**Six-axis industrial robot arm for heavy handling**

**Who needs it and why**
- Car body and foundry plants that move heavy parts between fixtures behind a fence. Lines hanging off the tool snag there and stop the shift.

**Goals**
- Payload 220 kg, including the tool. Its centre of gravity lies up to 150 mm in front of the tool flange and 100 mm off the flange's axis.
- Reach 2.7 m, from the upright axis to the middle of the wrist.
- A full circle about the base.
- Every axis at 80°/s or more with full load; three shifts, moving about half the time.
- Repeatability 0.2 mm.
- Air and signals reach the tool without lines hanging outside the wrist.
- Motor cables at the tool end of the arm can be changed without emptying the whole arm.

**Supplied tool**
- A gripper that opens at least 25 mm in all and keeps hold of a 10 kg part if the air fails.

**Must fit**
- Tool face to ISO 9409-1: six M10 on a 125 mm circle, and six M10 on a 160 mm circle.
- Concrete floor. The parts that stand still stay within 1,050 x 900 mm.
- Our separate control cabinet (400 V servo supply) and 6 bar air.

**Limits**
- At most 1,700 kg complete, for the plants' 2-tonne lift trucks.
- IP65 for motors, connectors and gear chambers.

**Business**
- 300 a year. A middle-priced product: cost matters, but downtime costs the buyer more.
- We have a general machine shop with gear cutting, welding, sheet metal, painting and assembly. Regular suppliers cover castings, forgings, mouldings, heat treatment, drives, bearings, cables and pneumatics.

# The design

**What the load asks for**

The payload weighs 220 × 9.81 = 2,160 N. At full reach its centre of gravity is up to 3.2 m from the upright axis, so it alone tilts the base with 6.9 kN m. The links add more. I estimate 17 kN m standing and 34 kN m at the drives' peaks, still to be tested.

**Decisions**

1. **Drive the elbow from the shoulder through a parallelogram.**
   - The alternative is a plain arm with the third drive at the elbow. Straight out, its shoulder holds the whole moment: an estimated 7.8 + 5.1 = 12.9 kN m. The third motor and reducer, 87 kg, would add 87 × 9.81 × 1.175 = 1.0 kN m. That needs a much larger drive or a balancing cylinder.
   - With crank and rod, the forearm's moment passes axis 2 by. Axis 2 holds 7.8 kN m and axis 3 holds 5.1.
   - The price is reach. The linkage must not go flat, so upper arm and forearm stay 19° to 138° apart.

2. **Links of 1,175 and 1,135 mm, with the shoulder 400 mm out.**
   - Axis 4 lies 250 mm above the elbow, so elbow to wrist is 1,162 mm. At 138° the wrist is √(1175² + 1162² + 2·1175·1162·cos 29.6°) = 2,260 mm from the shoulder, or 2.66 m from axis 1.

3. **Close the rod's force inside the links.**
   - Folded, at axis 3's 12,000 N m peak, the rod pulls 12,000 / (0.325 × sin 26°) = 84 kN. The fork is drawn for 99 kN at most, so I count with that. Each rod eye shares it between two 32008 taper bearings, 50 kN each against 71 static.
   - The rod runs 175 mm off the middle plane. With the elbow bearings' load centres about 81 mm off it, the right one takes 99 × 256 / 162 = 156 kN; a 33212 bears 236 static.
   - The upper arm's foot is a fork. Its left ear is screwed to the axis 2 reducer; its right ear runs on a stub axle in the crank and hands the force back. Otherwise it would pass through the turret and both shoulder reducers.

4. **A hollow wrist with axes at 60°.**
   - An in-line wrist driven by nested shafts fills its own bore, so hoses go outside. A hollow 90° wrist bends them through a right angle in one joint.
   - Two 60° joints bend them less and still tilt the tool by up to 120°. The bores are 90 mm at axis 5 and 86 mm at axis 6.
   - Axes 5 and 6 each need a gearmotor out at the wrist. Forearm and wrist bodies are therefore aluminium A356: each kilogram at the wrist costs axis 3 about 11 N m.

5. **Size each drive.** Motor torque is stall torque × ratio × 0.85.

| Axis | Needs | Motor gives | Reducer or drive limit |
|---|---|---|---|
| 1 | acceleration only | 3.3 kN m | 3.1 at 15 rpm; 7.8 peak |
| 2 | 7.8 kN m | 42 × 263 × 0.85 = 9.4 | 7.9 at 10 rpm; 7.0 at 15 |
| 3 | 5.1 kN m | 35 × 215 × 0.85 = 6.4 | 5.5 at 10 rpm; 4.9 at 15 |
| 4 | 2,160 × 0.538 = 1,160 N m | 1,340 | drive rated 1,320 |
| 5 | 2,160 × 0.393 = 850 N m | 1,260 | drive rated 950 |
| 6 | 2,160 × 0.1 = 216 N m | 755 | drive rated 690 |

   - The needs of axes 4 to 6 are the payload's alone. About 160 and 100 N m remain on axes 4 and 5 for the wrist head itself.
   - Axes 1 to 4 use cycloidal reducers whose own main bearings carry the tilt. On axis 4 the payload gives 2,160 × 1.57 = 3.4 kN m; I estimate 5.3 with the links and 11 at the peak, against 12.

6. **Keep the full circle on axis 1.** A fixed stop would take its own width out of the turn. A striker on the turret tips a pawl over by 54° and is stopped at ±183°.

7. **Set the wrist's bevel gears by grinding, not by tight castings.**
   - A spacer sets the bevel pinion's depth and a shim sets the ring's. The target is 0.05 mm of backlash at the tightest tooth. On the ring's 140 mm pitch radius that is 0.05 × 343 / 140 = 0.12 mm at a point 150 mm in front of the flange. Looser teeth may have 0.1 mm, which makes 0.25 mm there.

8. **Spread the load on the floor.** A 780 mm square plate, 38 mm thick, takes twelve M16 anchors 355 mm from the centre lines. At 34 kN m, the four on one side take roughly 34 / 0.71 / 4 = 12 kN each; a corner anchor takes somewhat more when the arm points over it. That the floor holds this isn't shown: I must ask the buyer for its concrete grade and thickness, and work out the pull-out.

9. **Lines inside the arm.**
   - The bundle rises through a 100 mm sleeve in axis 1, with a loose coil in the base that winds and unwinds. It passes through the upper arm, loops behind the elbow and enters a 72 mm sleeve in axis 4.
   - Motor cables 5 and 6 part at three M23 couplings behind the elbow.
   - Two 8 mm hoses and a sensor cable run on through the wrist and end at ports in the flange drum.

**Making 300 a year**

- Base, turret, upper arm, crank, rod, elbow housing and motor carriers: sand-cast ductile iron. Welding such hollow shapes means many plates and distortion, and forging can't make the cored ones. Castings get 3 mm of stock on machined faces.
- Forearm, wrist bodies and gear cover: sand-cast aluminium, cored for cables and drives.
- Pins, trunnions, sleeves and flanges: turned, with bearing seats and most seal tracks ground.
- Gears: teeth cut before hardening. The wrist's are left thin for the growth, and its bevel pair must then be lapped.
- Sheet brackets, sheet covers and shims: laser-cut. Guards: bent rod. Cable clamps and bushing shells: sintered PA12.
- Bought: servo motors with spring brakes, reducers, bearings, seals, buffers, connectors, valve, tool changer and gripper.

**Assembly and service**

1. Anchor the plate, bolt on the base, fit reducer 1, its gear, the turret and motor 1.
2. Fit the right reducer, its motor, the crank and the stub axle with its bearing. Lower the upper arm beside that bearing and slide it on, then fit the left reducer and motor.
3. Lower the elbow housing over the arm's head, press in the trunnions and pin the rod.
4. Fit the axis 4 drive and the forearm.
5. Build the wrist on the bench, set its bevel mesh, and screw it on with motor 5 in place. Eleven M10 screws hold it, each reached by a straight driver. Then fit the axis 6 gear, its bearing and its gearmotor.
6. Draw in and clip the harness; fit flange, tool, guards and covers.

**Check against the brief**

- Payload 220 kg at the stated centre of gravity: to be tested. Axes 2 and 3 hold it by estimate, and axes 4 to 6 hold the payload's own torque, but the wrist head's share is open and must be worked out from its weight.
- Reach 2.7 m: missed by 40 mm, at 2.66 m. That is the parallelogram's price. The forearm must grow by 50 mm to 1,185: √(1175² + 1211² + 2·1175·1211·cos 30.1°) = 2,304 mm, or 2.70 m from axis 1. Axis 3 then holds at least 0.1 kN m more, and the tilt on axes 1 and 4 must be worked out again. So must the lengths and ways of the lines inside the arm, so that the upper arm can't pinch them when the arm folds.
- Full circle: met, ±180°.
- 80°/s with full load: met for moves of seconds, missed for three shifts far out; the slowest axis does 90°/s. Far out, axes 2 and 3 exceed their reducers' 15 rpm ratings at full speed, and at 80°/s axis 2 needs 7.8 kN m × 1.4 rad/s / 0.85 = 12.8 kW from a 9 kW motor, so this can't go on continuously. Life in three shifts is to be tested. At that speed, 13.3 rpm, reducer 2 bears only about 7.3 kN m. Axes 2 and 3 need larger drives, sized from the mean torque and power of a full-load cycle far out, but with their peak torques limited to today's, as axis 1's bearings have only 1 kN m of tilt to spare. They cost money and some of the 210 kg left under the mass limit.
- Repeatability 0.2 mm: to be tested. Unground teeth and a bevel pinion that overhangs its reducer's bearings are the risks. The bevel's play may reach 0.25 mm, too much where the load changes sides: the pair must be lapped until it runs evenly, then set to well under 0.2 × 140 / 343 = 0.08 mm of backlash at its loosest tooth.
- No lines hanging at the wrist: met up to the flange drum; short hoses and a sensor lead go on to the gripper. They can still snag and need a guard, which isn't in the model yet. The cables of motors 5 and 6 come out of the forearm and the wrist head just before their plugs.
- Motor cables at the tool end: met, from the elbow's couplings on. The air hoses and sensor cable still run the whole arm.
- Gripper: 32 mm in all, met. Its 1,200 N spring leaves 600 N a jaw; at a friction of 0.15 that holds 180 N against the part's 98 N. Met at rest, at 1.8 times the weight, but missed in any stop harder than (180 − 98) / 10 = 8 m/s²; how hard an emergency stop is remains to be tested. It could throw the part, so the finger tips must lock round its shape; each kind of part then needs its own pair, worked out from the buyer's drawing of that part. This gripper is not meant for 220 kg parts.
- Tool face: met, six M10 on 125 mm and six on 160 mm.
- Floor space: met, 930 x 780 mm with the connector hood.
- Supply: met, 400 V and 6 bar. The larger drives' currents are open: check them against the cabinet and the inlet's 40 A poles.
- Mass: met by estimate, 1,490 kg with the present forearm and shoulder drives; to be weighed with the new ones.
- IP65: to be tested. The cable ways through the links are open.
- Cost: not costed. Downtime isn't worked out either; it takes the parts' lives and the times to change them.
- Thin margins: at the drives' peaks the tilt on axis 1 is 34 of 35 kN m, and on axis 4 it is 11 of 12. Reached out with full load, axis 2 holds 7.8 of its reducer's 7.9 kN m. These loads are estimates, so none is sure to hold: work them out from weighed links before release, and lower the peaks if need be.

The model that follows still has the short forearm, the smaller shoulder drives, fingers that hold by friction and bare lines at the tool. I won't release it until all four are changed: the fingers for safety, the lines because a snag stops the shift, the other two because they alter castings.

design.py (build123d, millimetres) builds the pieces and their assembly, and ends with product, the parts list, where each made piece names the folder of its shop programs. Its other words: bodies: what moves as one, the first standing still; joins: how the copies of a body hold; joints: a tree, each at 0 in the pose drawn; holds_by: the pair that keeps a setting, or hand, or load; stops: copies that meet at the end of a range; loops: pins that close a linkage; couples: gears, screws, belts and cables; order: each copy with the way it comes from, and how far; show: about six seconds of the product at work; stands: false if it is held, hung or bolted down; mounted: what a wall, door or bench holds; yearly: how many are made in a year; spec: the ratings, loads, sizes and flows of such a product; drives: what moves each axis; tools: tool points with their payload; harnesses: wires and cables with their ends, holds and runs, cut to length. Part 1 of 5:

FILE: design.py
"""Six-axis hollow-wrist robot with parallelogram, 220 kg at 2.7 m, on its floor plate, with a pneumatic gripper."""

import math
from collections import namedtuple
from functools import cache

from build123d import *


# ---------------------------------------------------------------- axes and pose
PLATE_W, PLATE_T = 780, 38.1
SHOULDER_OUT, SHOULDER_UP = 400, 830
ARM_L = 1175
CRANK_L, LEVER_DROP = 325, 7
ELBOW_UP = 250
WRIST_OUT = 1135
WRIST_ANGLE, WRIST_STEP = 60, 145
ARM_LEAN, FOREARM_RISE = 63.5, 6
ARM_BACK, ARM_FORWARD = 75, 95  # travel of axis 2 off the vertical
FOREARM_UP, FOREARM_DOWN = 10, 256  # travel of axis 3 off the vertical

# ---------------------------------------------------------------- shop sizes
STOCK = 3  # on machined faces of castings
DRAFT = 2
PLAY = 0.03  # off the radius of a spigot
CLOSE = 0.01  # off the radius of a spigot that centres a shaft, on that of a light press fit
TIGHT = 0.02  # on the radius of a bearing's seat
CUP_TIGHT = 0.03  # on the radius of a taper roller cup's seat
SHIM = 1  # picked or ground to set each pair of taper roller bearings
ELBOW_SHIM_BLANK, MESH_SHIM_BLANK = 1.9, 2.66  # ground on both faces; the elbow's bearings ask for 1 to 1.55, the bevel gears for 1.7 to 2.3
GAP = 0.05  # between the running parts of a bought unit
EDGE = 0.6  # lead-in chamfer
PITCH = {4: 0.7, 5: 0.8, 6: 1, 8: 1.25, 10: 1.5, 12: 1.75, 16: 2, 24: 3}
CLEAR = {4: 4.5, 5: 5.5, 6: 6.6, 8: 9, 10: 11, 12: 13.5, 16: 17.5, 24: 25}
COUNTERBORE = {4: 8, 5: 10, 6: 11, 8: 15, 10: 18, 12: 22, 16: 30}
WASHERS = {10: (10.5, 20, 2), 12: (13, 24, 2.5)}  # ISO 7089, 300 HV: bore, outside, thickness
TOOLING_D = 6.8  # holes that hold the large castings on the machine's table

# ---------------------------------------------------------------- gearing
# Teeth are cut before they are hardened, and the wrist's are left thin enough for the 0.05 to 0.1 mm of backlash that this takes.
# Axes 1 and 4 run in an oil bath, at 16 and 10 m/s at most; the other chambers hold grease.
Stage = namedtuple("Stage", "module pinion wheel thinning idler", defaults=[0])  # thinning: off each tooth, half of a mesh's backlash
STAGE_1, STAGE_4 = Stage(2.5, 41, 109, 0.06), Stage(1.5, 30, 152, 0.05, 49)
# Axis 5 is then set to 0.05 mm at its tightest tooth: the ring by its shim (0.69 mm a mm), the pinion by its spacer (0.14).
STAGE_5, STAGE_6 = Stage(3.5, 16, 80, 0.07), Stage(2.5, 25, 75, 0.06)
RATIO_1, RATIO_2, RATIO_3, RATIO_4, RATIO_WRIST = 69, 263, 215, 39, 37
BEVEL_SHIFT, BEVEL_FACE = 0.3, 30
PRESSURE = math.radians(20)

# ---------------------------------------------------------------- base and turret, heights above the floor plate
FOOT_AT, FOOT_T = 300, 64
FOOT_ROWS = [(278, 128, 165, 85), (316, 92, 112, 62), (348, 62, 70, 40), (392, 34, 48, 22)]  # outward, half width, top, radius
ANCHOR_OUT, ANCHOR_IN = 355, 175
BASE_H = 245
NOTCHES, NOTCH_R, NOTCH_Z = 30, 286, 203
STOP_TURN, STOP_LIFT, STOP_TOP = 132, 20, 93
# The striker tips the stop block's pawl over before it stops, so that axis 1 keeps its full turn
PAWL_R, PAWL_Z, PAWL_W, PAWL_T, PAWL_L, PAWL_SWING, PAWL_PIN, PAWL_SLOT = 288, 46, 22, 25, 90, 27, 16, 38
STRIKER_W, STRIKER_T, STRIKER_L, STRIKER_Z = 12, 20, 40, 392
NOSE_X, NOSE_Y, NOSE_W, NOSE_Z, NOSE_H = 385, -40, 390, 150, 170
SHEET_T, PANEL_T, BRACKET_T, BRACKET_R = 3.04, 4.76, 6.35, 8
HOOD_Z, HOOD_X0, HOOD_X1, HOOD_DROP, HOOD_LIP = 292, 325, 540, 200, 22
TURRET_Z, HUB_Z, MOTOR_1_Z, MOTOR_1_TURN = 345, 418, 450, -50
# Trough: height, front, left side, right side
TROUGH = [(362, -205, -205, 205), (400, -316, -244, 248), (450, -423, -272, 274), (540, -495, -298, 290), (650, -532, -316, 300), (780, -548, -321, 304), (900, -551, -322, 305)]
TROUGH_ROOM = [(392, -222, -195, 203), (422, -320, -214, 226), (466, -411, -236, 242), (545, -474, -258, 252), (650, -508, -272, 259), (780, -524, -276, 262), (920, -527, -277, 263)]
LIP_Z = 645
EYE_RECESS = [(0, 108), (42, 108), (55, 138, 40), (55, 208, 20), (46, 230, 8), (0, 230)]  # in the trough, about the crank pin with the forearm right up: radius, to the right
SWIVEL_ROOM_R, SWIVEL_RING_R, TURRET_BOLTS_R = 141, 145, 158  # gear chamber, O-ring and screw circle
LUG_TOP = 238
SWIVEL_FOOT = 165  # the reducer reaches down into the base, for the spread of its main bearings
POSTS, POST_AT, POST_W = (-57, -123), 298, 12  # cast on the right cheek to stand it on, and milled off
LASHING_EYES = [(-244, 383), (56, 398)]
# Shoulder drives, from the middle plane outward: output face, seat of the case, its flange, the carrier's flange, motor face; radii
Shoulder = namedtuple("Shoulder", "out seat case rim motor r_out r_case r_flange r_bolts")
LEFT = Shoulder(140, 285, 315, 328, 360, 140, 155, 185, 171)
RIGHT = Shoulder(172, 280, 305, 323, 345, 115, 130, 158, 144)
HUB_T = 38
REGISTER_IN, REGISTER_W, REGISTER_H = 18, 5, 4  # the ring that centres a motor's carrier in its reducer's case

# ---------------------------------------------------------------- upper arm, crank and rod
ARM_ROWS = [(-10, -122, 144), (200, -120, 156), (400, -112, 160), (600, -102, 157), (800, -92, 143), (950, -85, 124), (1080, -79, 97), (1175, -74, 74)]  # along, back, front
ARM_HALF, HEAD_HALF, ARM_WALL, HEAD_R, HEAD_GAP = 118, 102, 16, 78, 42
# The cables leave the head under a bridge that ties its cheeks against the thrust of the elbow's bearings: along, toward the front, radius
HEAD_WAY, HEAD_BLEND = [(930, -140), (930, -40, 30), (1085, 50, 30), (1200, 50, 40), (1226, 12, 16), (1300, 30), (1300, -140)], 15
NECK_IN, NECK_END, NECK_RUN_OUT = 68, 215, 420  # the thick walls of the arm's foot
# The arm's foot is a fork: its left ear is screwed to the reducer of axis 2, its right ear runs on the crank's stub axle and takes the rod's force, 99 kN at most, back to the crank.
Bearing = namedtuple("Bearing", "bore outside width")
Circlip = namedtuple("Circlip", "groove slot thickness back lug lug_w gap hole")  # DIN 471 and 472
ARM_BEARING, ARM_CIRCLIP = Bearing(60, 110, 34), Circlip(57, 2.15, 2, 5.8, 7.4, 5, 6.3, 2.5)  # the outer ring floats in the ear
ARM_EAR_IN, ARM_EAR_OUT, ARM_EAR_R = 78, 114, 80
ARM_BEARING_AT = ARM_EAR_OUT - ARM_BEARING.width
STUB_R, STUB_T, STUB_PILOT = 103, 12, 50  # the stub axle's flange lies under the crank's screws
STUB_SEAT = RIGHT.out - HUB_T + STUB_T
ARM_STOP_L, ARM_STOP_W, ARM_STOP_H, ARM_STOP_FOOT, ARM_STOP_SOLE = 60, 44, 80, 136, 22
ARM_STOP_OUT, ARM_STOP_FRONT, PAD_T = 238, 25, 24
FORK_IN, FORK_OUT, EAR_T, EYE_R, EYE_W = 130, 220, 20, 45, 42
FORK_ROOT, RELIEF_UP, RELIEF_SLOPE = 196, 52, 30  # the root of the crank's fork slopes away from the rod, which leaves the rod's buffer its stroke
PIN_R, PIN_BOLTS_R, NILOS_T = 24, 31, 0.3
PIN_SEAT = PIN_R + CLOSE  # H7/n6: each rod pin and its cap go into their ears chilled, and the cap closes on the pin
ROD_Y, PIN_END = (FORK_IN + FORK_OUT) / 2, FORK_IN + 10 + SHIM
Taper = namedtuple("Taper", "bore outside width cup")
ROD_BEARING, ELBOW_BEARING = Taper(40, 68, 19, 14.5), Taper(60, 110, 38, 29)
ELBOW_SEAT, EAR_IN, EAR_LEFT, EAR_RIGHT = 53, 106, 148, 228
TRUNNION_R, TRUNNION_PRESS = 40, 0.02  # H7/r6: each trunnion is pressed into the whole length of its ear; the right one bends at 110 MPa
LEFT_EAR_BOLTS, RIGHT_EAR_BOLTS = 54, 60

# ---------------------------------------------------------------- elbow and forearm, forward along axis 4
HOUSING_FRONT, HOUSING_REAR, HOUSING_R, BUFFER_BAR = 80, -66, 166, 82
BULGE_ROWS = [(-69, 210, 104), (-25, 208, 102), (15, 180, 92), (50, 122, 78), (83, 98, 70)]  # forward, centre and radius of the pinion's bulge
COVER_FACE, MOTOR_4_FACE, MOTOR_4_TURN = -110, -235, -20
IDLER_BEARING_AT, IDLER_BEARING_W, IDLER_JOURNAL = -49, 14, 9.99  # 6204
IDLER_CIRCLIP, IDLER_HUB_R, IDLER_HUB_END = Circlip(49.5, 1.85, 1.75, 4.4, 6.4, 5, 12, 2.5), 30, -55  # holds the idler on its bearing
# The pinion of axis 4 has a bearing of its own, and a jaw coupling leaves it 1 mm of float to the motor; heights over the motor's face
PINION_BEARING, PINION_CIRCLIP = Bearing(30, 62, 23.8), Circlip(28.6, 1.6, 1.5, 3.5, 5, 4, 4.2, 2)
PINION_SHOULDER = HOUSING_REAR - MOTOR_4_FACE
PINION_BEARING_AT, PINION_SEAL_AT, PINION_TRACK = PINION_SHOULDER - PINION_BEARING.width, 131, 14
JAW_HUB_R, JAW_HUB_L, JAW_GAP, JAW_FLOAT = 27.5, 30, 18, 0.5
KEY_L, KEY_H, KEY_DEEP = 25, 7, 4  # DIN 6885 A
ROLL_CASE_R, ROLL_RING_R, ROLL_BOLTS_R = 138, 141.5, 151  # the reducer's body, O-ring and screw circle
FOREARM_ROOT, FOREARM_END, FOREARM_R, CUFF_R, HUMP_TOP = 120, 865, 95, 128, 120
FLANK_X, FLANK_T, LEDGE_Y, CUFF_T = 103, 14, -14, 22  # the forearm's flat sides and the ledge under them; its flange
CUFF_TOP = (74, 84)  # the two screws beside the motor of axis 5
NOSE_CAP_D, NOSE_CAP_T, NOSE_CAP_AT, TUNNEL_AT = 22, 7, 123, 584
GUARD_D, GUARD_ROD, GUARD_DEEP = 16, 15.875, 20
FOREARM_GUARD_X, WRIST_GUARD_X = 76, 42
FOREARM_GUARD = [(HUMP_TOP - GUARD_DEEP, 622), (172, 622, 32), (172, 806, 60), (152, 852, 24), (HUMP_TOP - GUARD_DEEP, 852)]  # up, forward, radius
WRIST_GUARD = [(206, 30), (206, -296, 64), (50, -296, 84), (50, -88)]

# ---------------------------------------------------------------- wrist
MOTOR_5_UP, GEARMOTOR_5, GEARMOTOR_6 = 65, -224, -60
ADAPTER_T, SPACER_T, RING_SHIM_T, REDUCER_L, REDUCER_SEAT = 15, 2, 2, 90, 78
ADAPTER_BOLTS_R, PINION_BOLTS_R, PINION_FLANGE_R, DRIVE_PIN_D, DRIVE_PIN_L = 45, 41, 48.5, 8, 20
# Wrist housing: forward, tilt, half width, bottom and its radius, shoulder, top and its half width
WRIST_ROWS = [(-273, 0, 128, -128, 124, 36, 130, 88), (-200, 0, 130, -128, 124, 44, 131, 88), (-130, 10, 142, -130, 128, 66, 132, 98), (-60, 20, 160, -136, 134, 70, 132, 130), (6, 30, 168, -144, 138, 72, 132, 150)]
WRIST_CREASE, CREASE_STEP = [(30, -258), (30, -70, 220), (-160, 125), (-160, -258)], 3  # the belly lies back below this line: up, forward, radius
# Wrist head: sections on planes that fan out from one line (up, forward); angle, centre's distance, radius
KNUCKLE_AT, KNUCKLE_ROWS = (3, 211), [(60, 181, 140), (50, 169, 128), (36, 156, 123), (22, 147, 124), (10, 143, 127), (0, 142, 129)]
DRUM_R, RIM_5, RACE_5, RACE_6 = 170, 62, 74, 125
RACE_BORE, RACE_OUT, RACE_W, RACE_IN_BOLTS, RACE_OUT_BOLTS = 57.5, 120, 28, 69.5, 108.5  # crossed roller bearing 115 x 240 x 28
RACE_SEAT = 5  # depth of the bore that centres the bearing of axis 6
SLEEVE_SPIGOT = 52  # centres the seal track of axis 5 in the bevel ring
FLANGE_FACE = 246
PORT_ANGLES, CAP_ANGLES, SOCKET_ANGLE = (5, -5), (35, 145, 180), 230
CHANGER_AT, BRACKET_AT, GRIPPER_AT, JAW_AT, JAW_STROKE = 264, 385, 464, 524, 16
FINGER = [(32, 0), (110, 0), (110, 36, 3), (88, 36, 9), (80, 82, 8), (54, 92, 12), (42, 138, 5), (24, 138, 3), (24, 104, 6), (32, 84, 12)]
FINGER_W, FINGER_HOLES = 44, [(48, 24), (48, 70), (92, 24)]
BUSHING_AT, RUBBER_T, RUBBER_RINGS = 140, 6, 4

# ---------------------------------------------------------------- servo motors
Frame = namedtuple("Frame", "side flange bolts screw spigot shaft shaft_l key")
LARGE, SMALL = Frame(175, 18, 100, 12, 65, 16, 58, 10), Frame(110, 12, 65, 8, 35, 12, 50, 8)  # keys to DIN 6885
Motor = namedtuple("Motor", "frame length cap socket way")
MOTORS = {1: Motor(LARGE, 300, "round", 40, 1), 2: Motor(LARGE, 305, "stepped", 85, 1), 3: Motor(LARGE, 335, "plain", 45, 1),
          4: Motor(SMALL, 185, "plain", 100, -1), 5: Motor(SMALL, 185, "plain", 100, -1), 6: Motor(SMALL, 185, "plain", 30, 1)}
PLUG_L = {23: 58, 40: 80}  # by the size of the socket's thread
# The couplings behind the elbow lie in a split clamp on the bracket's tongue, which also grips their cables
COUPLING_X, COUPLING_Y, COUPLING_PITCH = 408, 8, 32
CLAMP_FROM, CLAMP_TO, CLAMP_W, CLAMP_H = 30, 86, 124, 18


# ================================================================ frames
def cos(angle):
    return math.cos(math.radians(angle))


def sin(angle):
    return math.sin(math.radians(angle))


def polar(radius, angle):
    return radius * cos(angle), radius * sin(angle)


def circle(radius, count, start=0.0):
    return [polar(radius, start + 360 * k / count) for k in range(count)]


def grid(x, y):
    return [(x, y), (-x, y), (-x, -y), (x, -y)]


def centres(stage):
    return stage.module * (stage.pinion + 2 * stage.idler + stage.wheel) / 2


def tip(stage, teeth):
    return stage.module * (teeth + 2) / 2


def spot(plane, x=0.0, y=0.0, z=0.0):
    return plane.origin + way(plane, x, y, z)


def way(plane, x, y, z):
    return plane.x_dir * x + plane.y_dir * y + plane.z_dir * z


def on(plane, x=0.0, y=0.0, z=0.0, turn=0.0):
    """The plane shifted in its own coordinates, and turned about its normal."""
    return Plane(spot(plane, x, y, z), way(plane, *polar(1, turn), 0), plane.z_dir)


def facing(plane, origin, normal, across):
    return Plane(spot(plane, *origin), way(plane, *across), way(plane, *normal))


def under(plane, z=0.0):
    return facing(plane, (0, 0, z), (0, 0, -1), (1, 0, 0))


def radial(plane, radius, angle, z):
    return facing(plane, (*polar(radius, angle), z), (*polar(1, angle), 0), (0, 0, 1))


def within(frame, plane):
    return Plane(frame.location.inverse() * plane.location)


def link(origin, rise):
    return Plane(origin, (cos(rise), 0, sin(rise)), (-sin(rise), 0, cos(rise)))


def pivot(frame, x=0.0, hand=1):
    """An axis across a link; hand 1 points to the robot's right."""
    return facing(frame, (x, 0, 0), (0, hand, 0), (1, 0, 0))


XY, XZ, YZ = Plane.XY, Plane.XZ, Plane.YZ
BASE = on(XY, z=PLATE_T)
SHOULDER = on(BASE, -SHOULDER_OUT, 0, SHOULDER_UP)
AXIS_2, AXIS_3 = pivot(SHOULDER, hand=-1), pivot(SHOULDER)
ARM = link(SHOULDER.origin, 90 - ARM_LEAN)
CRANK = link(SHOULDER.origin, -FOREARM_RISE - LEVER_DROP)
CRANK_LOWEST = link(SHOULDER.origin, FOREARM_UP - 90 - LEVER_DROP)
ROD = link(spot(CRANK, CRANK_L, ROD_Y), 90 - ARM_LEAN)
ELBOW = link(spot(ARM, ARM_L), -FOREARM_RISE)
ELBOW_SIDES = [pivot(ELBOW, hand=-1), pivot(ELBOW)]
ROD_PINS = [pivot(CRANK, CRANK_L), pivot(link(ELBOW.origin, -FOREARM_RISE - LEVER_DROP), CRANK_L)]
ROD_SEATS = [on(pivot(ROD, x, hand), z=EYE_W / 2 - ROD_BEARING.width) for x in (0, ARM_L) for hand in (-1, 1)]
AXIS_4 = facing(ELBOW, (0, 0, ELBOW_UP), (-1, 0, 0), (0, -1, 0))
WRIST = on(AXIS_4, z=WRIST_OUT)
AXIS_5 = facing(WRIST, (0, 0, 0), (0, sin(WRIST_ANGLE), cos(WRIST_ANGLE)), (1, 0, 0))
AXIS_6 = on(WRIST, 0, WRIST_STEP, WRIST_STEP * cos(WRIST_ANGLE) / sin(WRIST_ANGLE))
GEAR_1, GEAR_4, GEAR_6 = on(BASE, turn=MOTOR_1_TURN), on(AXIS_4, turn=MOTOR_4_TURN), on(AXIS_6, turn=90)
STOOL = on(AXIS_4, *polar(centres(STAGE_4), MOTOR_4_TURN))
IDLER = on(GEAR_4, STAGE_4.module * (STAGE_4.wheel + STAGE_4.idler) / 2)
GEARMOTORS = [on(WRIST, 0, MOTOR_5_UP, GEARMOTOR_5), on(AXIS_6, 0, centres(STAGE_6), GEARMOTOR_6, 90)]
MOTOR_AT = {1: on(under(on(GEAR_1, centres(STAGE_1)), MOTOR_1_Z), turn=90), 2: under(AXIS_2, LEFT.motor), 3: on(under(AXIS_3, RIGHT.motor), turn=180),
            4: on(STOOL, z=MOTOR_4_FACE, turn=180), 5: on(GEARMOTORS[0], z=-ADAPTER_T), 6: on(GEARMOTORS[1], z=-ADAPTER_T)}
ROTOR_AT = {**MOTOR_AT, 1: on(MOTOR_AT[1], turn=90 + 180 / STAGE_1.pinion), 4: on(MOTOR_AT[4], turn=MOTOR_4_TURN + 180 / STAGE_4.pinion)}
PANEL = facing(BASE, (NOSE_X, NOSE_Y, NOSE_Z), (1, 0, 0), (0, 1, 0))
INLETS = [on(PANEL, x, 10, PANEL_T) for x in (-85, 85)]
NOSE_SIDES = [facing(BASE, (0, NOSE_Y + hand * NOSE_W / 2, NOSE_Z), (0, hand, 0), (1, 0, 0)) for hand in (-1, 1)]
VALVE, VALVE_PORTS = on(NOSE_SIDES[0], 290), [(-12, 15), (-12, -15), (14, 0)]
EARTH, ARM_EARTH = on(BASE, 330, 110, 83), facing(ARM, (180, -NECK_IN, 90), (0, 1, 0), (1, 0, 0))
STOP_BLOCK, INDEX_PLATE = on(BASE, z=NOTCH_Z, turn=STOP_TURN), on(BASE, z=NOTCH_Z, turn=180)
PAWL_AXIS = facing(STOP_BLOCK, (PAWL_R, 0, PAWL_Z), (1, 0, 0), (0, 1, 0))
PAWL = on(PAWL_AXIS, z=-PAWL_T / 2, turn=PAWL_SWING)
STRIKER = facing(GEAR_1, (centres(STAGE_1) + LARGE.side / 2 + 3, PAWL_R * sin(STOP_TURN - 180 - MOTOR_1_TURN), STRIKER_Z), (1, 0, 0), (0, 1, 0))
TURRET_BRACKET = on(BASE, 0, 22, HUB_Z, 90)
ELBOW_BRACKET = facing(ELBOW, (225, FORK_IN, 0), (0, -1, 0), (0, 0, 1))
COUPLING_CLAMP = on(ELBOW, COUPLING_X, COUPLING_Y, BRACKET_T + CLAMP_H)
COUPLING_AT = [facing(COUPLING_CLAMP, (0, y, 0), (1, 0, 0), (0, 1, 0)) for y in (-COUPLING_PITCH, COUPLING_PITCH, 0)]  # motor 5, motor 6, both encoders
JAW_HUBS = [on(ROTOR_AT[4], z=SMALL.shaft_l), under(ROTOR_AT[4], SMALL.shaft_l + JAW_GAP)]
HUB_LOCK = radial(JAW_HUBS[0], SMALL.shaft + KEY_H - KEY_DEEP, 0, -JAW_HUB_L / 2)
PINION_KEY = radial(JAW_HUBS[1], SMALL.shaft - KEY_DEEP, 0, -JAW_HUB_L / 2)
ARM_STOP = facing(ARM, (ARM_STOP_OUT, -ARM_HALF - 2, ARM_STOP_FRONT), (0, -1, 0), (1, 0, 0))
STOP_BUFFER = facing(ARM_STOP, (0, ARM_STOP_W / 2, ARM_STOP_H - 19), (0, 1, 0), (1, 0, 0))
PADS = {"Rod pad": on(ROD, 300, 0, 30), "Flank pad": facing(ARM, (385, ARM_HALF, -62), (0, 1, 0), (1, 0, 0)),
        "Stop pad": on(link(SHOULDER.origin, 90 - ARM_BACK), 233, -214, -22, 90)}
HUB_FACE = under(pivot(ARM, hand=-1), LEFT.out - HUB_T)
ELBOW_BUFFER = facing(ELBOW, (-68, 0, BUFFER_BAR), (0, 0, -1), (0, 1, 0))
WRIST_COVER = facing(WRIST, (0, -CUFF_R - 2, 15), (0, -1, 0), (1, 0, 0))
JAWS = [on(AXIS_6, z=JAW_AT, turn=angle) for angle in (90, -90)]
DRUM_PORTS = [radial(AXIS_6, 144, angle, 197) for angle in PORT_ANGLES]
DRUM_CAPS = [radial(AXIS_6, 144, angle, 197) for angle in CAP_ANGLES]
DRUM_SOCKET, GRIPPER_SOCKET = radial(AXIS_6, 144, SOCKET_ANGLE, 197), facing(AXIS_6, (-42, -60, GRIPPER_AT + 16), (-1, 0, 0), (0, 0, -1))
GRIPPER_PORTS = [facing(AXIS_6, (42, y, GRIPPER_AT + 16), (1, 0, 0), (0, 0, -1)) for y in (42, -42)]
MASTER_PORTS, TOOL_PORTS = [radial(AXIS_6, 86, angle, 277) for angle in (36, -36)], [radial(AXIS_6, 81, angle, 335) for angle in (30, -30)]
# Each gear chamber has an inlet and, across from it, an outlet that is opened for filling
OIL_PLUGS = [on(BASE, *polar(105, 180), HUB_Z), radial(BASE, 221, 90, BASE_H + 11),  # axis 1
             on(under(AXIS_4, COVER_FACE), 0, -104), on(under(AXIS_4, COVER_FACE), 0, 104), on(STOOL, z=38)]  # axis 4, with its level plug
GREASE_PLUGS = [on(AXIS_2, 0, 104, LEFT.motor), on(AXIS_2, -45, -97, LEFT.motor), on(AXIS_3, 0, -100, RIGHT.motor), on(AXIS_3, -25, 97, RIGHT.motor),
                radial(AXIS_5, DRUM_R + 4, -90, 36), radial(AXIS_5, DRUM_R + 4, 170, 36), on(AXIS_6, 0, 150, RACE_6 + RACE_SEAT), radial(AXIS_6, 135, 210, 96)]
# Mastering: at each axis' reference angle a gauge pin passes through a reamed hole of one link into one of the next; on axis 6 a fork gauge spans two
GAUGE_D, GAUGE_2_R, GAUGE_3_R, GAUGE_4_R, GAUGE_5_R = 8, 222, 250, 174, 159
GAUGE_5 = on(on(AXIS_5, turn=210), GAUGE_5_R)
GAUGES = {"Base": [(on(INDEX_PLATE, NOTCH_R), 16)],
          "Turret": [(on(BASE, -NOTCH_R, 0, 416), 34), (on(AXIS_2, *polar(GAUGE_2_R, 83), 270), 50), (on(AXIS_3, *polar(GAUGE_3_R, 60), 300), 48)],
          "Upper arm": [(on(pivot(ARM, hand=-1), *polar(GAUGE_2_R, -19), ARM_HALF - 3), 16)], "Crank": [(on(pivot(CRANK), GAUGE_3_R, 0, FORK_OUT - 1), 12)],
          "Elbow housing": [(on(AXIS_4, GAUGE_4_R, 0, HOUSING_FRONT - 2), 16)], "Forearm": [(on(AXIS_4, GAUGE_4_R, 0, FOREARM_ROOT + 20), 21)],
          "Bearing ring": [(on(GAUGE_5, z=RIM_5 + 8), 9)], "Wrist head": [(on(GAUGE_5, z=116), 12), (radial(AXIS_6, 132, 180, RACE_6 - 2), 9)],
          "Flange drum": [(radial(AXIS_6, 145, 180, 166), 10)]}

# Cable clips: x toward the screw, y along the bundle, z off the seat; and the bundle's diameter
CLIPS = {"Base clip": (on(BASE, 200, NOSE_Y, 83, 90), 36),
         "Turret clip": (facing(TURRET_BRACKET, (0, 0, 48), (-1, 0, 0), (0, 1, 0)), 36),
         "Trough clip": (facing(BASE, (-290, -58, 610), (0, 1, 0), (-1, 0, -1)), 26),
         "Floor clip": (on(BASE, -150, 160, 422, 180), 13),
         "Foot clip": (facing(ARM, (270, -58, 20), (0, 1, 0), (0, 0, 1)), 26),
         "Head clip": (facing(ARM, (860, -38, 10), (0, 1, 0), (0, 0, 1)), 26),
         "Elbow clip": (on(ELBOW, 250, -25, BRACKET_T, 90), 26),
         "Forearm clip": (facing(AXIS_4, (0, 62, 500), (0, -1, 0), (1, 0, 0)), 18),
         "Wrist clip": (facing(AXIS_6, (-74, 115, -80), (0, 1, 0), (-1, 0, 0)), 13)}


def clip_screw(bundle):
    return bundle / 2 + 10


def socket_size(axis, hand):
    return 40 if axis in (2, 3) and hand > 0 else 23


def socket_at(axis, hand):
    """The mouth of a motor's power (hand 1) or encoder (hand -1) socket, in the motor's coordinates."""
    motor, r = MOTORS[axis], socket_size(axis, hand) / 2
    return Plane((hand * (r + 5.5), motor.frame.side / 2 + r + 7.5, motor.socket - motor.length + 18 * motor.way), (1, 0, 0), (0, 0, motor.way))


PLUGS = {(axis, hand): Plane(MOTOR_AT[axis].location * socket_at(axis, hand).location) for axis in MOTORS for hand in (1, -1)}
SMALL_PLUGS, LARGE_PLUGS = ({socket: plane for socket, plane in PLUGS.items() if socket_size(*socket) == size} for size in PLUG_L)

# ================================================================ bolted joints
# plane: the face of the tapped piece, its normal toward the heads; grip: from there to under the head, or under its washer
# Cap screws are class 12.9. All but the earth screws go in with thread locker, which also seals their holes
Bolts = namedtuple("Bolts", "plane spots m grip length kind washer", defaults=["ISO4762", 0])
COVER_SPOTS = [polar(154, MOTOR_4_TURN + a) for a in (42, 105, 135, 165, 195, 230, 275, 318)]
COVER_SPOTS += [tuple(Vector(polar(centres(STAGE_4), MOTOR_4_TURN)) + Vector(polar(92, MOTOR_4_TURN + a)))[:2] for a in (-100, -35, 35, 100)]
PAD_SPOTS = [(28, 0), (-28, 0)]
# A straight driver reaches each screw of the cuff: six along the ledges, two by tunnels in the forearm's hump, and the belly's three by capped holes under the wrist's nose
CUFF_SPOTS = [(hand * x, -y) for x, y in (*[(FLANK_X + 11, LEDGE_Y + 12 + 22 * k) for k in range(3)], CUFF_TOP) for hand in (1, -1)]
BELLY_SPOTS = [polar(98, a) for a in (-90, -60, -120)]
NOSE_CAPS = [on(WRIST, x, y, NOSE_CAP_AT) for x, y in BELLY_SPOTS]
CUFF = under(AXIS_4, FOREARM_END)
CUFF_PINS = [on(CUFF, *polar(106, 90 + a)) for a in (65, -65)]
TOOL_PIN = on(AXIS_6, 0, 62.5, FLANGE_FACE)
COVER_PINS = [on(GEAR_4, *at, HOUSING_REAR) for at in (polar(154, 180), (centres(STAGE_4) + 92, 0))]
# Two hardened dowels in each flange of a wrist gearmotor; they alone would carry the pinion's 480 N m and its 20 kN of tooth force
ADAPTER_PINS, PINION_PINS = ([on(face(motor, z=z), x, y) for motor in GEARMOTORS for x, y in circle(r, 2)] for face, z, r in ((under, 0, ADAPTER_BOLTS_R), (on, REDUCER_L, PINION_BOLTS_R)))
ADAPTER_SPOTS, PINION_SPOTS = circle(ADAPTER_BOLTS_R, 8, 22.5), [p for k, p in enumerate(circle(PINION_BOLTS_R, 14)) if k % 7]
BOLTS = {
    "Foot bolt": Bolts(BASE, grid(FOOT_AT, FOOT_AT), 24, FOOT_T, 100, "ISO4017"),
    "Panel screw": Bolts(PANEL, grid(183, 45) + grid(70, 74), 6, PANEL_T, 16),
    "Inlet screw": Bolts(on(PANEL, 0, 10, PANEL_T), grid(20, 16) + grid(150, 16), 4, 5, 10),
    "Earth screw": Bolts(EARTH, [(0, 0)], 6, 1.7, 12),
    "Arm earth screw": Bolts(ARM_EARTH, [(0, 0)], 6, 1.7, 12),
    "Left hood screw": Bolts(NOSE_SIDES[0], [(355, 35), (355, -30)], 6, SHEET_T, 12),
    "Right hood screw": Bolts(NOSE_SIDES[1], [(355, -35), (355, 30)], 6, SHEET_T, 12),
    "Valve screw": Bolts(VALVE, [(0, 52), (0, -48)], 6, 58, 70),
    "Stop block screw": Bolts(STOP_BLOCK, [polar(NOTCH_R, a) for a in (-12, 12)], 16, 76, 100),
    "Index screw": Bolts(INDEX_PLATE, [polar(NOTCH_R, a) for a in (-12, 12)], 16, STOP_LIFT + PANEL_T, 45),
    "Striker screw": Bolts(STRIKER, grid(42, 22), 12, STRIKER_T, 35),
    "Base ring screw": Bolts(on(BASE, z=BASE_H), circle(208, 24, 7.5), 12, 55, 80),
    "Swivel gear screw": Bolts(on(GEAR_1, z=360), circle(78, 8), 8, 14, 25),
    "Turret screw": Bolts(on(GEAR_1, z=TURRET_Z), [polar(TURRET_BOLTS_R, 45 + 15 * k) for k in range(19)], 16, 70, 100),
    "Sleeve screw": Bolts(on(BASE, z=HUB_Z - 7), circle(64, 4, 45), 5, 5, 16),
    "Turret bracket screw": Bolts(TURRET_BRACKET, [(75, 16), (75, -16)], 6, BRACKET_T, 16),
    "Swivel motor screw": Bolts(under(MOTOR_AT[1]), circle(LARGE.bolts, 4, 45), 12, LARGE.flange, 40),
    "Swivel pinion screw": Bolts(on(ROTOR_AT[1], z=LARGE.shaft_l), [(0, 0)], 12, 10, 30),
    "Left carrier screw": Bolts(on(AXIS_2, z=LEFT.seat), circle(LEFT.r_bolts, 24, 7.5), 12, LEFT.rim - LEFT.seat, 70),
    "Right carrier screw": Bolts(on(AXIS_3, z=RIGHT.seat), circle(RIGHT.r_bolts, 24, 7.5), 12, RIGHT.rim - RIGHT.seat, 65),
    "Left motor screw": Bolts(under(MOTOR_AT[2]), circle(LARGE.bolts, 4, 45), 12, LARGE.flange, 40),
    "Right motor screw": Bolts(under(MOTOR_AT[3]), circle(LARGE.bolts, 4, 45), 12, LARGE.flange, 40),
    "Arm screw": Bolts(on(pivot(ARM, hand=-1), z=LEFT.out), circle(108, 16), 16, 152, 180),  # through the reducer's carrier
    "Crank screw": Bolts(under(pivot(CRANK), RIGHT.out), circle(88, 12), 16, HUB_T, 65),
    "Arm stop screw": Bolts(ARM_STOP, grid(15, 50), 16, ARM_STOP_SOLE, 50),  # 20 kN each when axis 2 meets a stop at its peak torque
    "Stop buffer screw": Bolts(STOP_BUFFER, [(16, 0), (-16, 0)], 8, 10, 20),
    "Rod pad screw": Bolts(PADS["Rod pad"], PAD_SPOTS, 8, 10, 20),
    "Flank pad screw": Bolts(PADS["Flank pad"], PAD_SPOTS, 8, 10, 20),
    "Stop pad screw": Bolts(PADS["Stop pad"], PAD_SPOTS, 8, 10, 20),
    "Elbow buffer screw": Bolts(ELBOW_BUFFER, [(85, 0), (-85, 0)], 6, 4, 16),
    "Hub cover screw": Bolts(HUB_FACE, circle(90, 3), 6, 20, 30),
    "Left trunnion screw": Bolts(on(ELBOW_SIDES[0], z=EAR_LEFT), circle(LEFT_EAR_BOLTS, 6), 10, 8, 30),
    "Right trunnion screw": Bolts(on(ELBOW_SIDES[1], z=EAR_RIGHT), circle(RIGHT_EAR_BOLTS, 6), 10, 12 + SHIM, 35),
    "Crank pin screw": Bolts(on(ROD_PINS[0], z=FORK_OUT), circle(PIN_BOLTS_R, 3), 6, 6, 16, "ISO7380"),
    "Lever pin screw": Bolts(on(ROD_PINS[1], z=FORK_OUT), circle(PIN_BOLTS_R, 3), 6, 6, 16, "ISO7380"),
    "Crank cap screw": Bolts(under(ROD_PINS[0], PIN_END), [(0, 0)], 12, 14 + SHIM, 35),
    "Lever cap screw": Bolts(under(ROD_PINS[1], PIN_END), [(0, 0)], 12, 14 + SHIM, 35),
    "Elbow bracket screw": Bolts(ELBOW_BRACKET, [(36, 16), (36, -16)], 6, BRACKET_T, 16),
    "Coupling clamp screw": Bolts(on(COUPLING_CLAMP, z=-CLAMP_H), [((CLAMP_FROM + CLAMP_TO) / 2, hand * (CLAMP_W / 2 - 9)) for hand in (1, -1)], 6, 2 * CLAMP_H + PANEL_T, 50),
    "Roll case screw": Bolts(on(AXIS_4, z=HOUSING_FRONT), circle(ROLL_BOLTS_R, 24, 7.5), 10, 22, 45),
    "Roll gear screw": Bolts(under(GEAR_4, -32), circle(58, 8), 8, 14, 25),
    "Idler screw": Bolts(on(IDLER, z=HOUSING_REAR - 11), [(0, 0)], 8, 45, 60),
    "Gear cover screw": Bolts(under(AXIS_4, HOUSING_REAR), [(x, -y) for x, y in COVER_SPOTS], 8, 14, 30),
    "Entry tube screw": Bolts(under(AXIS_4, COVER_FACE), circle(84, 8, 22.5), 6, 8, 20),
    "Roll motor screw": Bolts(under(MOTOR_AT[4]), circle(SMALL.bolts, 4, 45), 8, SMALL.flange, 30),
    "Roll pinion screw": Bolts(on(JAW_HUBS[1], z=-0.5), [(0, 0)], 8, 3.5, 20),
    "Pinion bearing screw": Bolts(on(GEAR_4, centres(STAGE_4), 0, HOUSING_REAR), circle(40, 2, 90), 8, 3, 20),
    "Forearm screw": Bolts(on(AXIS_4, z=FOREARM_ROOT), circle(112, 16, 11.25), 12, 24, 45, washer=WASHERS[12][2]),
    "Cuff screw": Bolts(CUFF, CUFF_SPOTS, 10, CUFF_T, 45, washer=WASHERS[10][2]),
    "Belly screw": Bolts(on(AXIS_4, z=FOREARM_END), BELLY_SPOTS, 10, CUFF_T, 45, washer=WASHERS[10][2]),
    "Wrist cover screw": Bolts(WRIST_COVER, circle(60, 6), 5, SHEET_T, 12, "ISO7380"),
    "Bend adapter screw": Bolts(under(GEARMOTORS[0]), ADAPTER_SPOTS, 8, 6, 20),
    "Twist adapter screw": Bolts(under(GEARMOTORS[1]), ADAPTER_SPOTS, 8, 6, 20),
    "Bevel pinion screw": Bolts(on(GEARMOTORS[0], z=REDUCER_L), PINION_SPOTS, 8, 10, 25),
    "Twist pinion screw": Bolts(on(GEARMOTORS[1], z=REDUCER_L), PINION_SPOTS, 8, 10, 25),
    "Bend motor screw": Bolts(under(GEARMOTORS[0], SPACER_T), circle(SMALL.bolts, 4, 45), 8, SPACER_T + ADAPTER_T + SMALL.flange, 45),
    "Twist motor screw": Bolts(under(GEARMOTORS[1]), circle(SMALL.bolts, 4, 45), 8, ADAPTER_T + SMALL.flange, 45),
    "Rim screw": Bolts(on(AXIS_5, z=RIM_5), circle(159, 12, 15), 8, 8, 25),
    "Bend outer screw": Bolts(on(AXIS_5, z=RACE_5), circle(RACE_OUT_BOLTS, 12, 15), 8, 19, 35),
    "Bend inner screw": Bolts(under(AXIS_5, RACE_5 + RACE_W), circle(RACE_IN_BOLTS, 24), 8, 64, 80),  # at 18 kN each they carry 3,600 N m by friction
    "Twist outer screw": Bolts(on(AXIS_6, z=RACE_6), circle(RACE_OUT_BOLTS, 12, 75)[2:], 8, 19, 35),
    "Twist short screw": Bolts(on(AXIS_6, z=RACE_6), circle(RACE_OUT_BOLTS, 12, 75)[:2], 8, 19, 30),  # over the pinion's chamber
    "Twist inner screw": Bolts(on(AXIS_6, z=RACE_6), circle(RACE_IN_BOLTS, 12, 15), 8, 42, 60),
    "Bushing screw": Bolts(on(AXIS_6, z=167), circle(52, 4, 45), 4, 4, 12),
    "Flange screw": Bolts(on(AXIS_6, z=226), circle(94.5, 12, 15), 8, 11, 25),
    "Drum screw": Bolts(on(AXIS_6, z=236), circle(112, 6), 5, 10, 20),
    "Changer screw": Bolts(on(AXIS_6, z=FLANGE_FACE), circle(62.5, 6), 10, 34, 50),
    "Tool bracket screw": Bolts(on(AXIS_6, z=BRACKET_AT), circle(71, 6, 30), 8, 14, 30),
    "Gripper screw": Bolts(on(AXIS_6, z=GRIPPER_AT), grid(31, 30), 8, 40, 55),
    "Upper finger screw": Bolts(JAWS[0], [(66, 9), (66, -9)], 8, 77, 90),
    "Lower finger screw": Bolts(JAWS[1], [(66, 9), (66, -9)], 8, 77, 90),
    **{name + " screw": Bolts(plane, [(clip_screw(d), 0)], 6, 2, 8 if name in ("Turret clip", "Elbow clip") else 12) for name, (plane, d) in CLIPS.items()},
}
ANCHORS = grid(ANCHOR_OUT, ANCHOR_OUT) + grid(ANCHOR_OUT, ANCHOR_IN) + grid(ANCHOR_IN, ANCHOR_OUT)
# Set screws that lock the guards' ends: the plane lies on the rod
FOREARM_LOCKS = [facing(AXIS_4, (hand * (FOREARM_GUARD_X + GUARD_ROD / 2), HUMP_TOP - 13, z), (hand, 0, 0), (0, 0, 1)) for hand in (1, -1) for z in (FOREARM_GUARD[0][1],)]
WRIST_LOCKS = [facing(AXIS_6, (hand * (WRIST_GUARD_X + GUARD_ROD / 2), WRIST_GUARD[0][0], 20), (hand, 0, 0), (0, 0, 1)) for hand in (1, -1)]

# ================================================================ machining
# A drilled hole goes in against its plane's normal; a milled seat stands on its plane, and only air lies inside "hollow".
Drilled = namedtuple("Drilled", "plane d depth tap thread pitch ream", defaults=[0, 0, 0, False])
Seat = namedtuple("Seat", "plane r height hollow fit", defaults=[0, False])


def taps(plane, spots, m, thread, through=False, pitch=None):
    pitch = pitch or PITCH[m]
    return [Drilled(on(plane, x, y), round(m - pitch + 0.01, 1), thread + (0 if through else 3 * pitch), m, thread, pitch) for x, y in spots]


def tapped(name, through=0):
    b = BOLTS[name]
    return taps(b.plane, b.spots, b.m, through or math.ceil(b.length - b.grip - b.washer + 1.5 * PITCH[b.m]), bool(through))


def passed(name, low=0.0, high=None, sunk=0.0):
    """Clearance holes in a piece that lies from low to high above the tapped face, counterbored by sunk."""
    b = BOLTS[name]
    high = b.grip + sunk if high is None else high
    holes = [Drilled(on(b.plane, x, y, high), CLEAR[b.m], high - low) for x, y in b.spots]
    return holes + [Seat(on(b.plane, x, y, b.grip), COUNTERBORE[b.m] / 2, sunk) for x, y in b.spots if sunk]


def faced(plane, z, r, hollow=0.0, height=STOCK + 1):
    return [Seat(on(plane, z=z), r, height, hollow)]


def bored(plane, z0, z1, r, hollow=None, fit=True):
    return [Seat(on(plane, z=z0), r, z1 - z0, r - STOCK - 2 if hollow is None else hollow, fit)]


def tooling(plane, spots, depth):
    return [Drilled(on(plane, x, y), TOOLING_D, depth) for x, y in spots]


def tooling_pairs(plane, spots, apart, depth):
    """Tooling holes in line, drilled from both sides."""
    return tooling(plane, spots, depth) + tooling(under(plane, -apart), [(x, -y) for x, y in spots], depth)


def jacking(plane, radius, thickness):
    """Two threads that draw a flange off its seat."""
    return taps(on(plane, z=thickness), circle(radius, 2, 90), 10, thickness, True)


def pin_holes(planes, depth, above=0.0):
    return [Drilled(on(plane, z=above), DRIVE_PIN_D, depth, ream=True) for plane in planes]


def plug_ports(planes, depth):
    return [hole for plane in planes for hole in taps(plane, [(0, 0)], 12, depth, True, 1.5)]


def air_ports(planes):
    return [hole for plane in planes for hole in taps(plane, [(0, 0)], 10, 9, True, 1)]


def cheek_work(axis, s, inner, outer):
    return faced(axis, outer, s.r_flange + 22, s.r_flange - 6) + bored(axis, s.seat, outer, s.r_flange, s.r_case - 6) + bored(axis, inner - 1, s.seat, s.r_case)


def pear_face(side):
    """The joint between elbow housing and gear cover; side turns a plane to look out of the piece."""
    return [cut for out, r, hollow in ((0, HOUSING_R + 1.5, 130), (130, 135, 80), (centres(STAGE_4), 108, 28)) for cut in faced(side(on(GEAR_4, out, 0, HOUSING_REAR)), 0, r, hollow)]


def fork_work(pin):
    return faced(pin, FORK_OUT, 41, 12) + bored(pin, FORK_IN - 0.5, FORK_OUT, PIN_R, 16)


def placed(frame, *lists):
    return [cut._replace(plane=within(frame, cut.plane)) for cuts in lists for cut in cuts]


NOTCH_SPOTS = [p for p in circle(NOTCH_R, NOTCHES) if p[0] < 150]
WORK = {
    "Floor plate": placed(XY, tapped("Foot bolt", PLATE_T), [Drilled(on(BASE, x, y), 18, PLATE_T) for x, y in ANCHORS]),
    "Base": placed(BASE, *[faced(under(on(BASE, x, y)), 0, 50) + faced(on(BASE, x, y), FOOT_T, 31) for x, y in grid(FOOT_AT, FOOT_AT)],
                   faced(BASE, BASE_H, 234, 172), bored(BASE, 200, BASE_H, 182), [Seat(on(BASE, x, y, NOTCH_Z), 17, 24) for x, y in NOTCH_SPOTS],
                   taps(on(BASE, z=NOTCH_Z), [p for p in NOTCH_SPOTS if abs(p[1]) > 1], 16, 27), passed("Foot bolt"), tooling(on(BASE, z=52), circle(388, 4, 51), 47),
                   *map(tapped, ("Base ring screw", "Panel screw", "Left hood screw", "Right hood screw")), tapped("Valve screw", 22), tapped("Base clip screw", 18), tapped("Earth screw", 18),
                   [Drilled(on(VALVE, x, y), 18, 24) for x, y in VALVE_PORTS]),
    "Connector panel": placed(PANEL, tapped("Inlet screw", PANEL_T)),
    "Stop block": placed(STOP_BLOCK, passed("Stop block screw", STOP_LIFT, sunk=17), [Drilled(on(PAWL_AXIS, z=26), PAWL_PIN, 50, ream=True)]),
    "Stop pawl": [Drilled(on(XY, z=PAWL_T), PAWL_PIN + 0.5, PAWL_T)],
    "Striker": placed(STRIKER, passed("Striker screw")),
    "Index plate": placed(INDEX_PLATE, passed("Index screw", STOP_LIFT), [Drilled(on(INDEX_PLATE, NOTCH_R, 0, STOP_LIFT + PANEL_T), GAUGE_D + 3, PANEL_T)]),
    "Turret": placed(BASE, faced(under(BASE), -TURRET_Z, 172, 128, 9), bored(under(BASE), -398, -TURRET_Z, SWIVEL_ROOM_R, fit=False), passed("Turret screw", sunk=4),
                     bored(BASE, HUB_Z - 7, HUB_Z, 73, 48, False), bored(BASE, 396, HUB_Z - 7, 55),
                     faced(under(MOTOR_AT[1]), 0, 98, 56), *[faced(on(under(MOTOR_AT[1]), x, y), 0, 48, 22) for x, y in grid(50, 50)], bored(under(MOTOR_AT[1]), -8, 0, LARGE.spigot + PLAY),
                     cheek_work(AXIS_2, LEFT, 250, 335), cheek_work(AXIS_3, RIGHT, 228, 312), [Seat(on(AXIS_3, *polar(235, a), POST_AT - 1), 70, 17) for a in POSTS],
                     *map(tapped, ("Swivel motor screw", "Left carrier screw", "Right carrier screw", "Turret bracket screw", "Trough clip screw", "Floor clip screw", "Stop pad screw", "Striker screw")), tapped("Sleeve screw", 13), plug_ports(OIL_PLUGS[:1], 20),
                     *[taps(facing(BASE, (0, -y, 0), (0, -1, 0), (1, 0, 0)), [eye], 16, 24) for y, eye in zip((254, 272), LASHING_EYES)],
                     tooling(on(BASE, z=378), [polar(232, a) for a in (-4, 18, 40)], 31), tooling(on(BASE, z=396), [(-190, 130), (-190, -130)], 49),
                     tooling(on(AXIS_2, z=318), [(-140, 178)], 50), tooling_pairs(on(AXIS_2, z=302), [(-214, -106)], 134, 67), tooling(on(AXIS_2, z=270), [polar(GAUGE_2_R, 83)], 50)),
    "Left carrier": placed(AXIS_2, passed("Left carrier screw", LEFT.case - LEFT.seat), tapped("Left motor screw"), plug_ports(GREASE_PLUGS[:2], LEFT.motor - LEFT.case),
                           taps(on(AXIS_2, 0, 118, LEFT.motor), [(44 * k - 66, 0) for k in range(4)], 5, 8)),
    "Right carrier": placed(AXIS_3, passed("Right carrier screw", RIGHT.case - RIGHT.seat), tapped("Right motor screw"), plug_ports(GREASE_PLUGS[2:4], RIGHT.motor - RIGHT.case)),
    "Swivel gear": placed(GEAR_1, passed("Swivel gear screw")),
    "Swivel sleeve": placed(BASE, passed("Sleeve screw")),
    "Turret bracket": placed(TURRET_BRACKET, tapped("Turret clip screw", BRACKET_T)),
    "Elbow bracket": placed(ELBOW_BRACKET, tapped("Elbow clip screw", BRACKET_T), tapped("Coupling clamp screw", BRACKET_T)),
    "Upper arm": placed(ARM, faced(pivot(ARM, hand=-1), LEFT.out + 5, 156, 130), bored(pivot(ARM, hand=-1), LEFT.out, LEFT.out + 5, LEFT.r_out, 55), tapped("Arm screw", HUB_T),
                        faced(pivot(ARM), ARM_EAR_OUT, ARM_EAR_R + 2, 48), bored(pivot(ARM), ARM_EAR_IN - 0.5, ARM_EAR_OUT, ARM_BEARING.outside / 2), *[faced(on(ARM_STOP, y=y), 0, 54) for y in (-36, 36)],
                        *[faced(side, HEAD_HALF, HEAD_R + 2, 42) + bored(side, ELBOW_SEAT, HEAD_HALF, ELBOW_BEARING.outside / 2 - CUP_TIGHT, 42) + bored(side, HEAD_GAP - 0.5, ELBOW_SEAT, 50, 42) for side in ELBOW_SIDES],
                        *map(tapped, ("Arm stop screw", "Arm earth screw", "Foot clip screw", "Head clip screw", "Flank pad screw", "Hub cover screw")),
                        [Drilled(on(b.plane, *b.spots[0], ARM_HALF - b.plane.origin.Y), 14, 40) for b in map(BOLTS.get, ("Foot clip screw", "Head clip screw", "Arm earth screw", "Hub cover screw"))],  # for the driver
                        taps(facing(ARM, (340, -113, -26), (0, -1, 0), (1, 0, 0)), grid(19, 19), 6, 10),
                        tooling_pairs(on(pivot(ARM), z=ARM_HALF), [(310, -110), (300, 80), (1030, -60), (1030, 40)], 2 * ARM_HALF, 67)),
    "Arm stop": placed(ARM_STOP, passed("Arm stop screw"), tapped("Stop buffer screw")),
    "Hub cover": placed(HUB_FACE, passed("Hub cover screw")),

    "Crank": placed(CRANK, faced(AXIS_3, RIGHT.out + 5, 132, 105), bored(AXIS_3, RIGHT.out, RIGHT.out + 5, RIGHT.r_out, 45), bored(AXIS_3, STUB_SEAT - STOCK - 1, RIGHT.out, STUB_PILOT),
                    faced(under(AXIS_3), STOCK + 1 - STUB_SEAT, STUB_R + 1, STUB_R - 4, STUB_T + 1), faced(under(AXIS_3), -STUB_SEAT, STUB_R + 1, STUB_PILOT - 2),
                    fork_work(ROD_PINS[0]), passed("Crank screw", 0, HUB_T - STUB_T), tapped("Crank pin screw")),
    "Stub axle": placed(pivot(CRANK), passed("Crank screw", HUB_T - STUB_T)),
    "Rod": placed(ROD, *[faced(p, ROD_BEARING.width, 52, 27) + bored(p, 0, ROD_BEARING.width, ROD_BEARING.outside / 2 - CUP_TIGHT, 25) for p in ROD_SEATS],
                  tapped("Rod pad screw"), tooling(on(pivot(ROD), z=31), [(190, 20), (420, 90), (670, 98)], 62)),
    "Rod pin": placed(ROD_PINS[0], passed("Crank pin screw"), tapped("Crank cap screw")),
    "Elbow housing": placed(ELBOW, faced(AXIS_4, HOUSING_FRONT, HOUSING_R + 2, ROLL_CASE_R - 8), bored(AXIS_4, 39, HOUSING_FRONT, ROLL_CASE_R), pear_face(under),
                            faced(ELBOW_SIDES[0], EAR_LEFT, 75, 32), bored(ELBOW_SIDES[0], EAR_IN - 1, EAR_LEFT, TRUNNION_R), faced(ELBOW_SIDES[1], EAR_RIGHT, 80, 32), bored(ELBOW_SIDES[1], EAR_IN - 1, EAR_RIGHT, TRUNNION_R), fork_work(ROD_PINS[1]),
                            *map(tapped, ("Roll case screw", "Gear cover screw", "Left trunnion screw", "Right trunnion screw", "Lever pin screw", "Elbow bracket screw", "Elbow buffer screw")),
                            taps(on(ELBOW, -28, 0, 448), grid(32, 105), 10, 16), tooling_pairs(on(AXIS_4, z=78), [(105, 160), (-105, 160)], 100, 51), tooling(on(AXIS_4, z=79), [(68, -161), (-68, -161)], 40),
                            [Seat(OIL_PLUGS[4], 12, 16), Drilled(OIL_PLUGS[4], 10.5, 61, 12, 14, 1.5)],
                            [Drilled(under(p), 10, 12, ream=True) for p in COVER_PINS], *[taps(facing(ELBOW, (-28, hand * 125, 426), (0, hand, 0), (1, 0, 0)), grid(38, 12), 8, 10) for hand in (1, -1)],
                            tooling_pairs(on(pivot(ELBOW), z=125), [(-14, -426), (-42, -426)], 250, 41), tooling(on(pivot(ELBOW), z=FORK_OUT), [(112, -20), (160, -76)], 25)),
    "Left trunnion": placed(ELBOW_SIDES[0], passed("Left trunnion screw"), jacking(on(ELBOW_SIDES[0], z=EAR_LEFT), LEFT_EAR_BOLTS, 8)),
    "Right trunnion": placed(ELBOW_SIDES[1], passed("Right trunnion screw", SHIM), jacking(on(ELBOW_SIDES[1], z=EAR_RIGHT + SHIM), RIGHT_EAR_BOLTS, 12)),
    "Gear cover": placed(AXIS_4, pear_face(on), bored(MOTOR_AT[4], PINION_BEARING_AT, PINION_SHOULDER, PINION_BEARING.outside / 2 - CLOSE, 18), bored(MOTOR_AT[4], PINION_SEAL_AT, PINION_BEARING_AT, 23.5, 18),
                         faced(under(AXIS_4), -COVER_FACE, 118, 34), bored(under(AXIS_4), 106, -COVER_FACE, 55, 34), bored(under(AXIS_4), 85, 106, 40.5, fit=False),
                         faced(under(STOOL), -MOTOR_4_FACE, 80, 24), bored(under(STOOL), 230, -MOTOR_4_FACE, SMALL.spigot + PLAY, 24),
                         [Drilled(under(on(AXIS_4, x, y), -108), 15, 14) for x, y in COVER_SPOTS[:2]], passed("Gear cover screw"),
                         tapped("Entry tube screw"), tapped("Roll motor screw", 22), tapped("Pinion bearing screw"), plug_ports(OIL_PLUGS[2:4], 24),
                         bored(IDLER, HOUSING_REAR - 11, HOUSING_REAR, 10, 0), tapped("Idler screw"), [Drilled(p, 10, 15, ream=True) for p in COVER_PINS],
                         tooling(under(AXIS_4, -108), [(200, -130), (200, -62), (140, -178), (20, -178)], 14), taps(under(AXIS_4, -108), [(204, -162)], 8, 14, True),
                         taps(radial(STOOL, 62, 0, -180), [(16, 0), (-16, 0)], 5, 8)),
    "Roll gear": placed(GEAR_4, passed("Roll gear screw")),
    "Roll pinion": placed(ROTOR_AT[4], tapped("Roll pinion screw")),
    "Idler pin": placed(IDLER, passed("Idler screw", 1, 41.5)),
    "Entry tube": placed(AXIS_4, passed("Entry tube screw")),
    "Forearm": placed(AXIS_4, faced(under(AXIS_4), 4 - FOREARM_ROOT, 136, 112), bored(under(AXIS_4), -FOREARM_ROOT, 4 - FOREARM_ROOT, 124, 66), faced(AXIS_4, FOREARM_END, 165, 76),
                      passed("Forearm screw"), passed("Cuff screw"), tapped("Belly screw", CUFF_T), [Drilled(under(p), 10, 12, ream=True) for p in CUFF_PINS],  # the washers' seats are cored, not back-faced
                      tapped("Forearm clip screw"), [Drilled(on(CLIPS["Forearm clip"][0], *BOLTS["Forearm clip screw"].spots[0], 172), 14, 30)], [Drilled(on(CUFF, x, y, FOREARM_END - TUNNEL_AT), 14, 58) for x, y in CUFF_SPOTS[-2:]],  # for the driver
                      [Drilled(facing(AXIS_4, (hand * FOREARM_GUARD_X, HUMP_TOP, end[1]), (0, 1, 0), (1, 0, 0)), GUARD_D, GUARD_DEEP) for hand in (1, -1) for end in (FOREARM_GUARD[0], FOREARM_GUARD[-1])],
                      *[taps(on(p, z=12), [(0, 0)], 6, 14, True) for p in FOREARM_LOCKS],
                      *[taps(radial(AXIS_4, CUFF_R + 2, hand * a - 90, FOREARM_END - CUFF_T / 2), [(0, 0)], 5, 9) for hand in (1, -1) for a in (52, 65, 78)]),
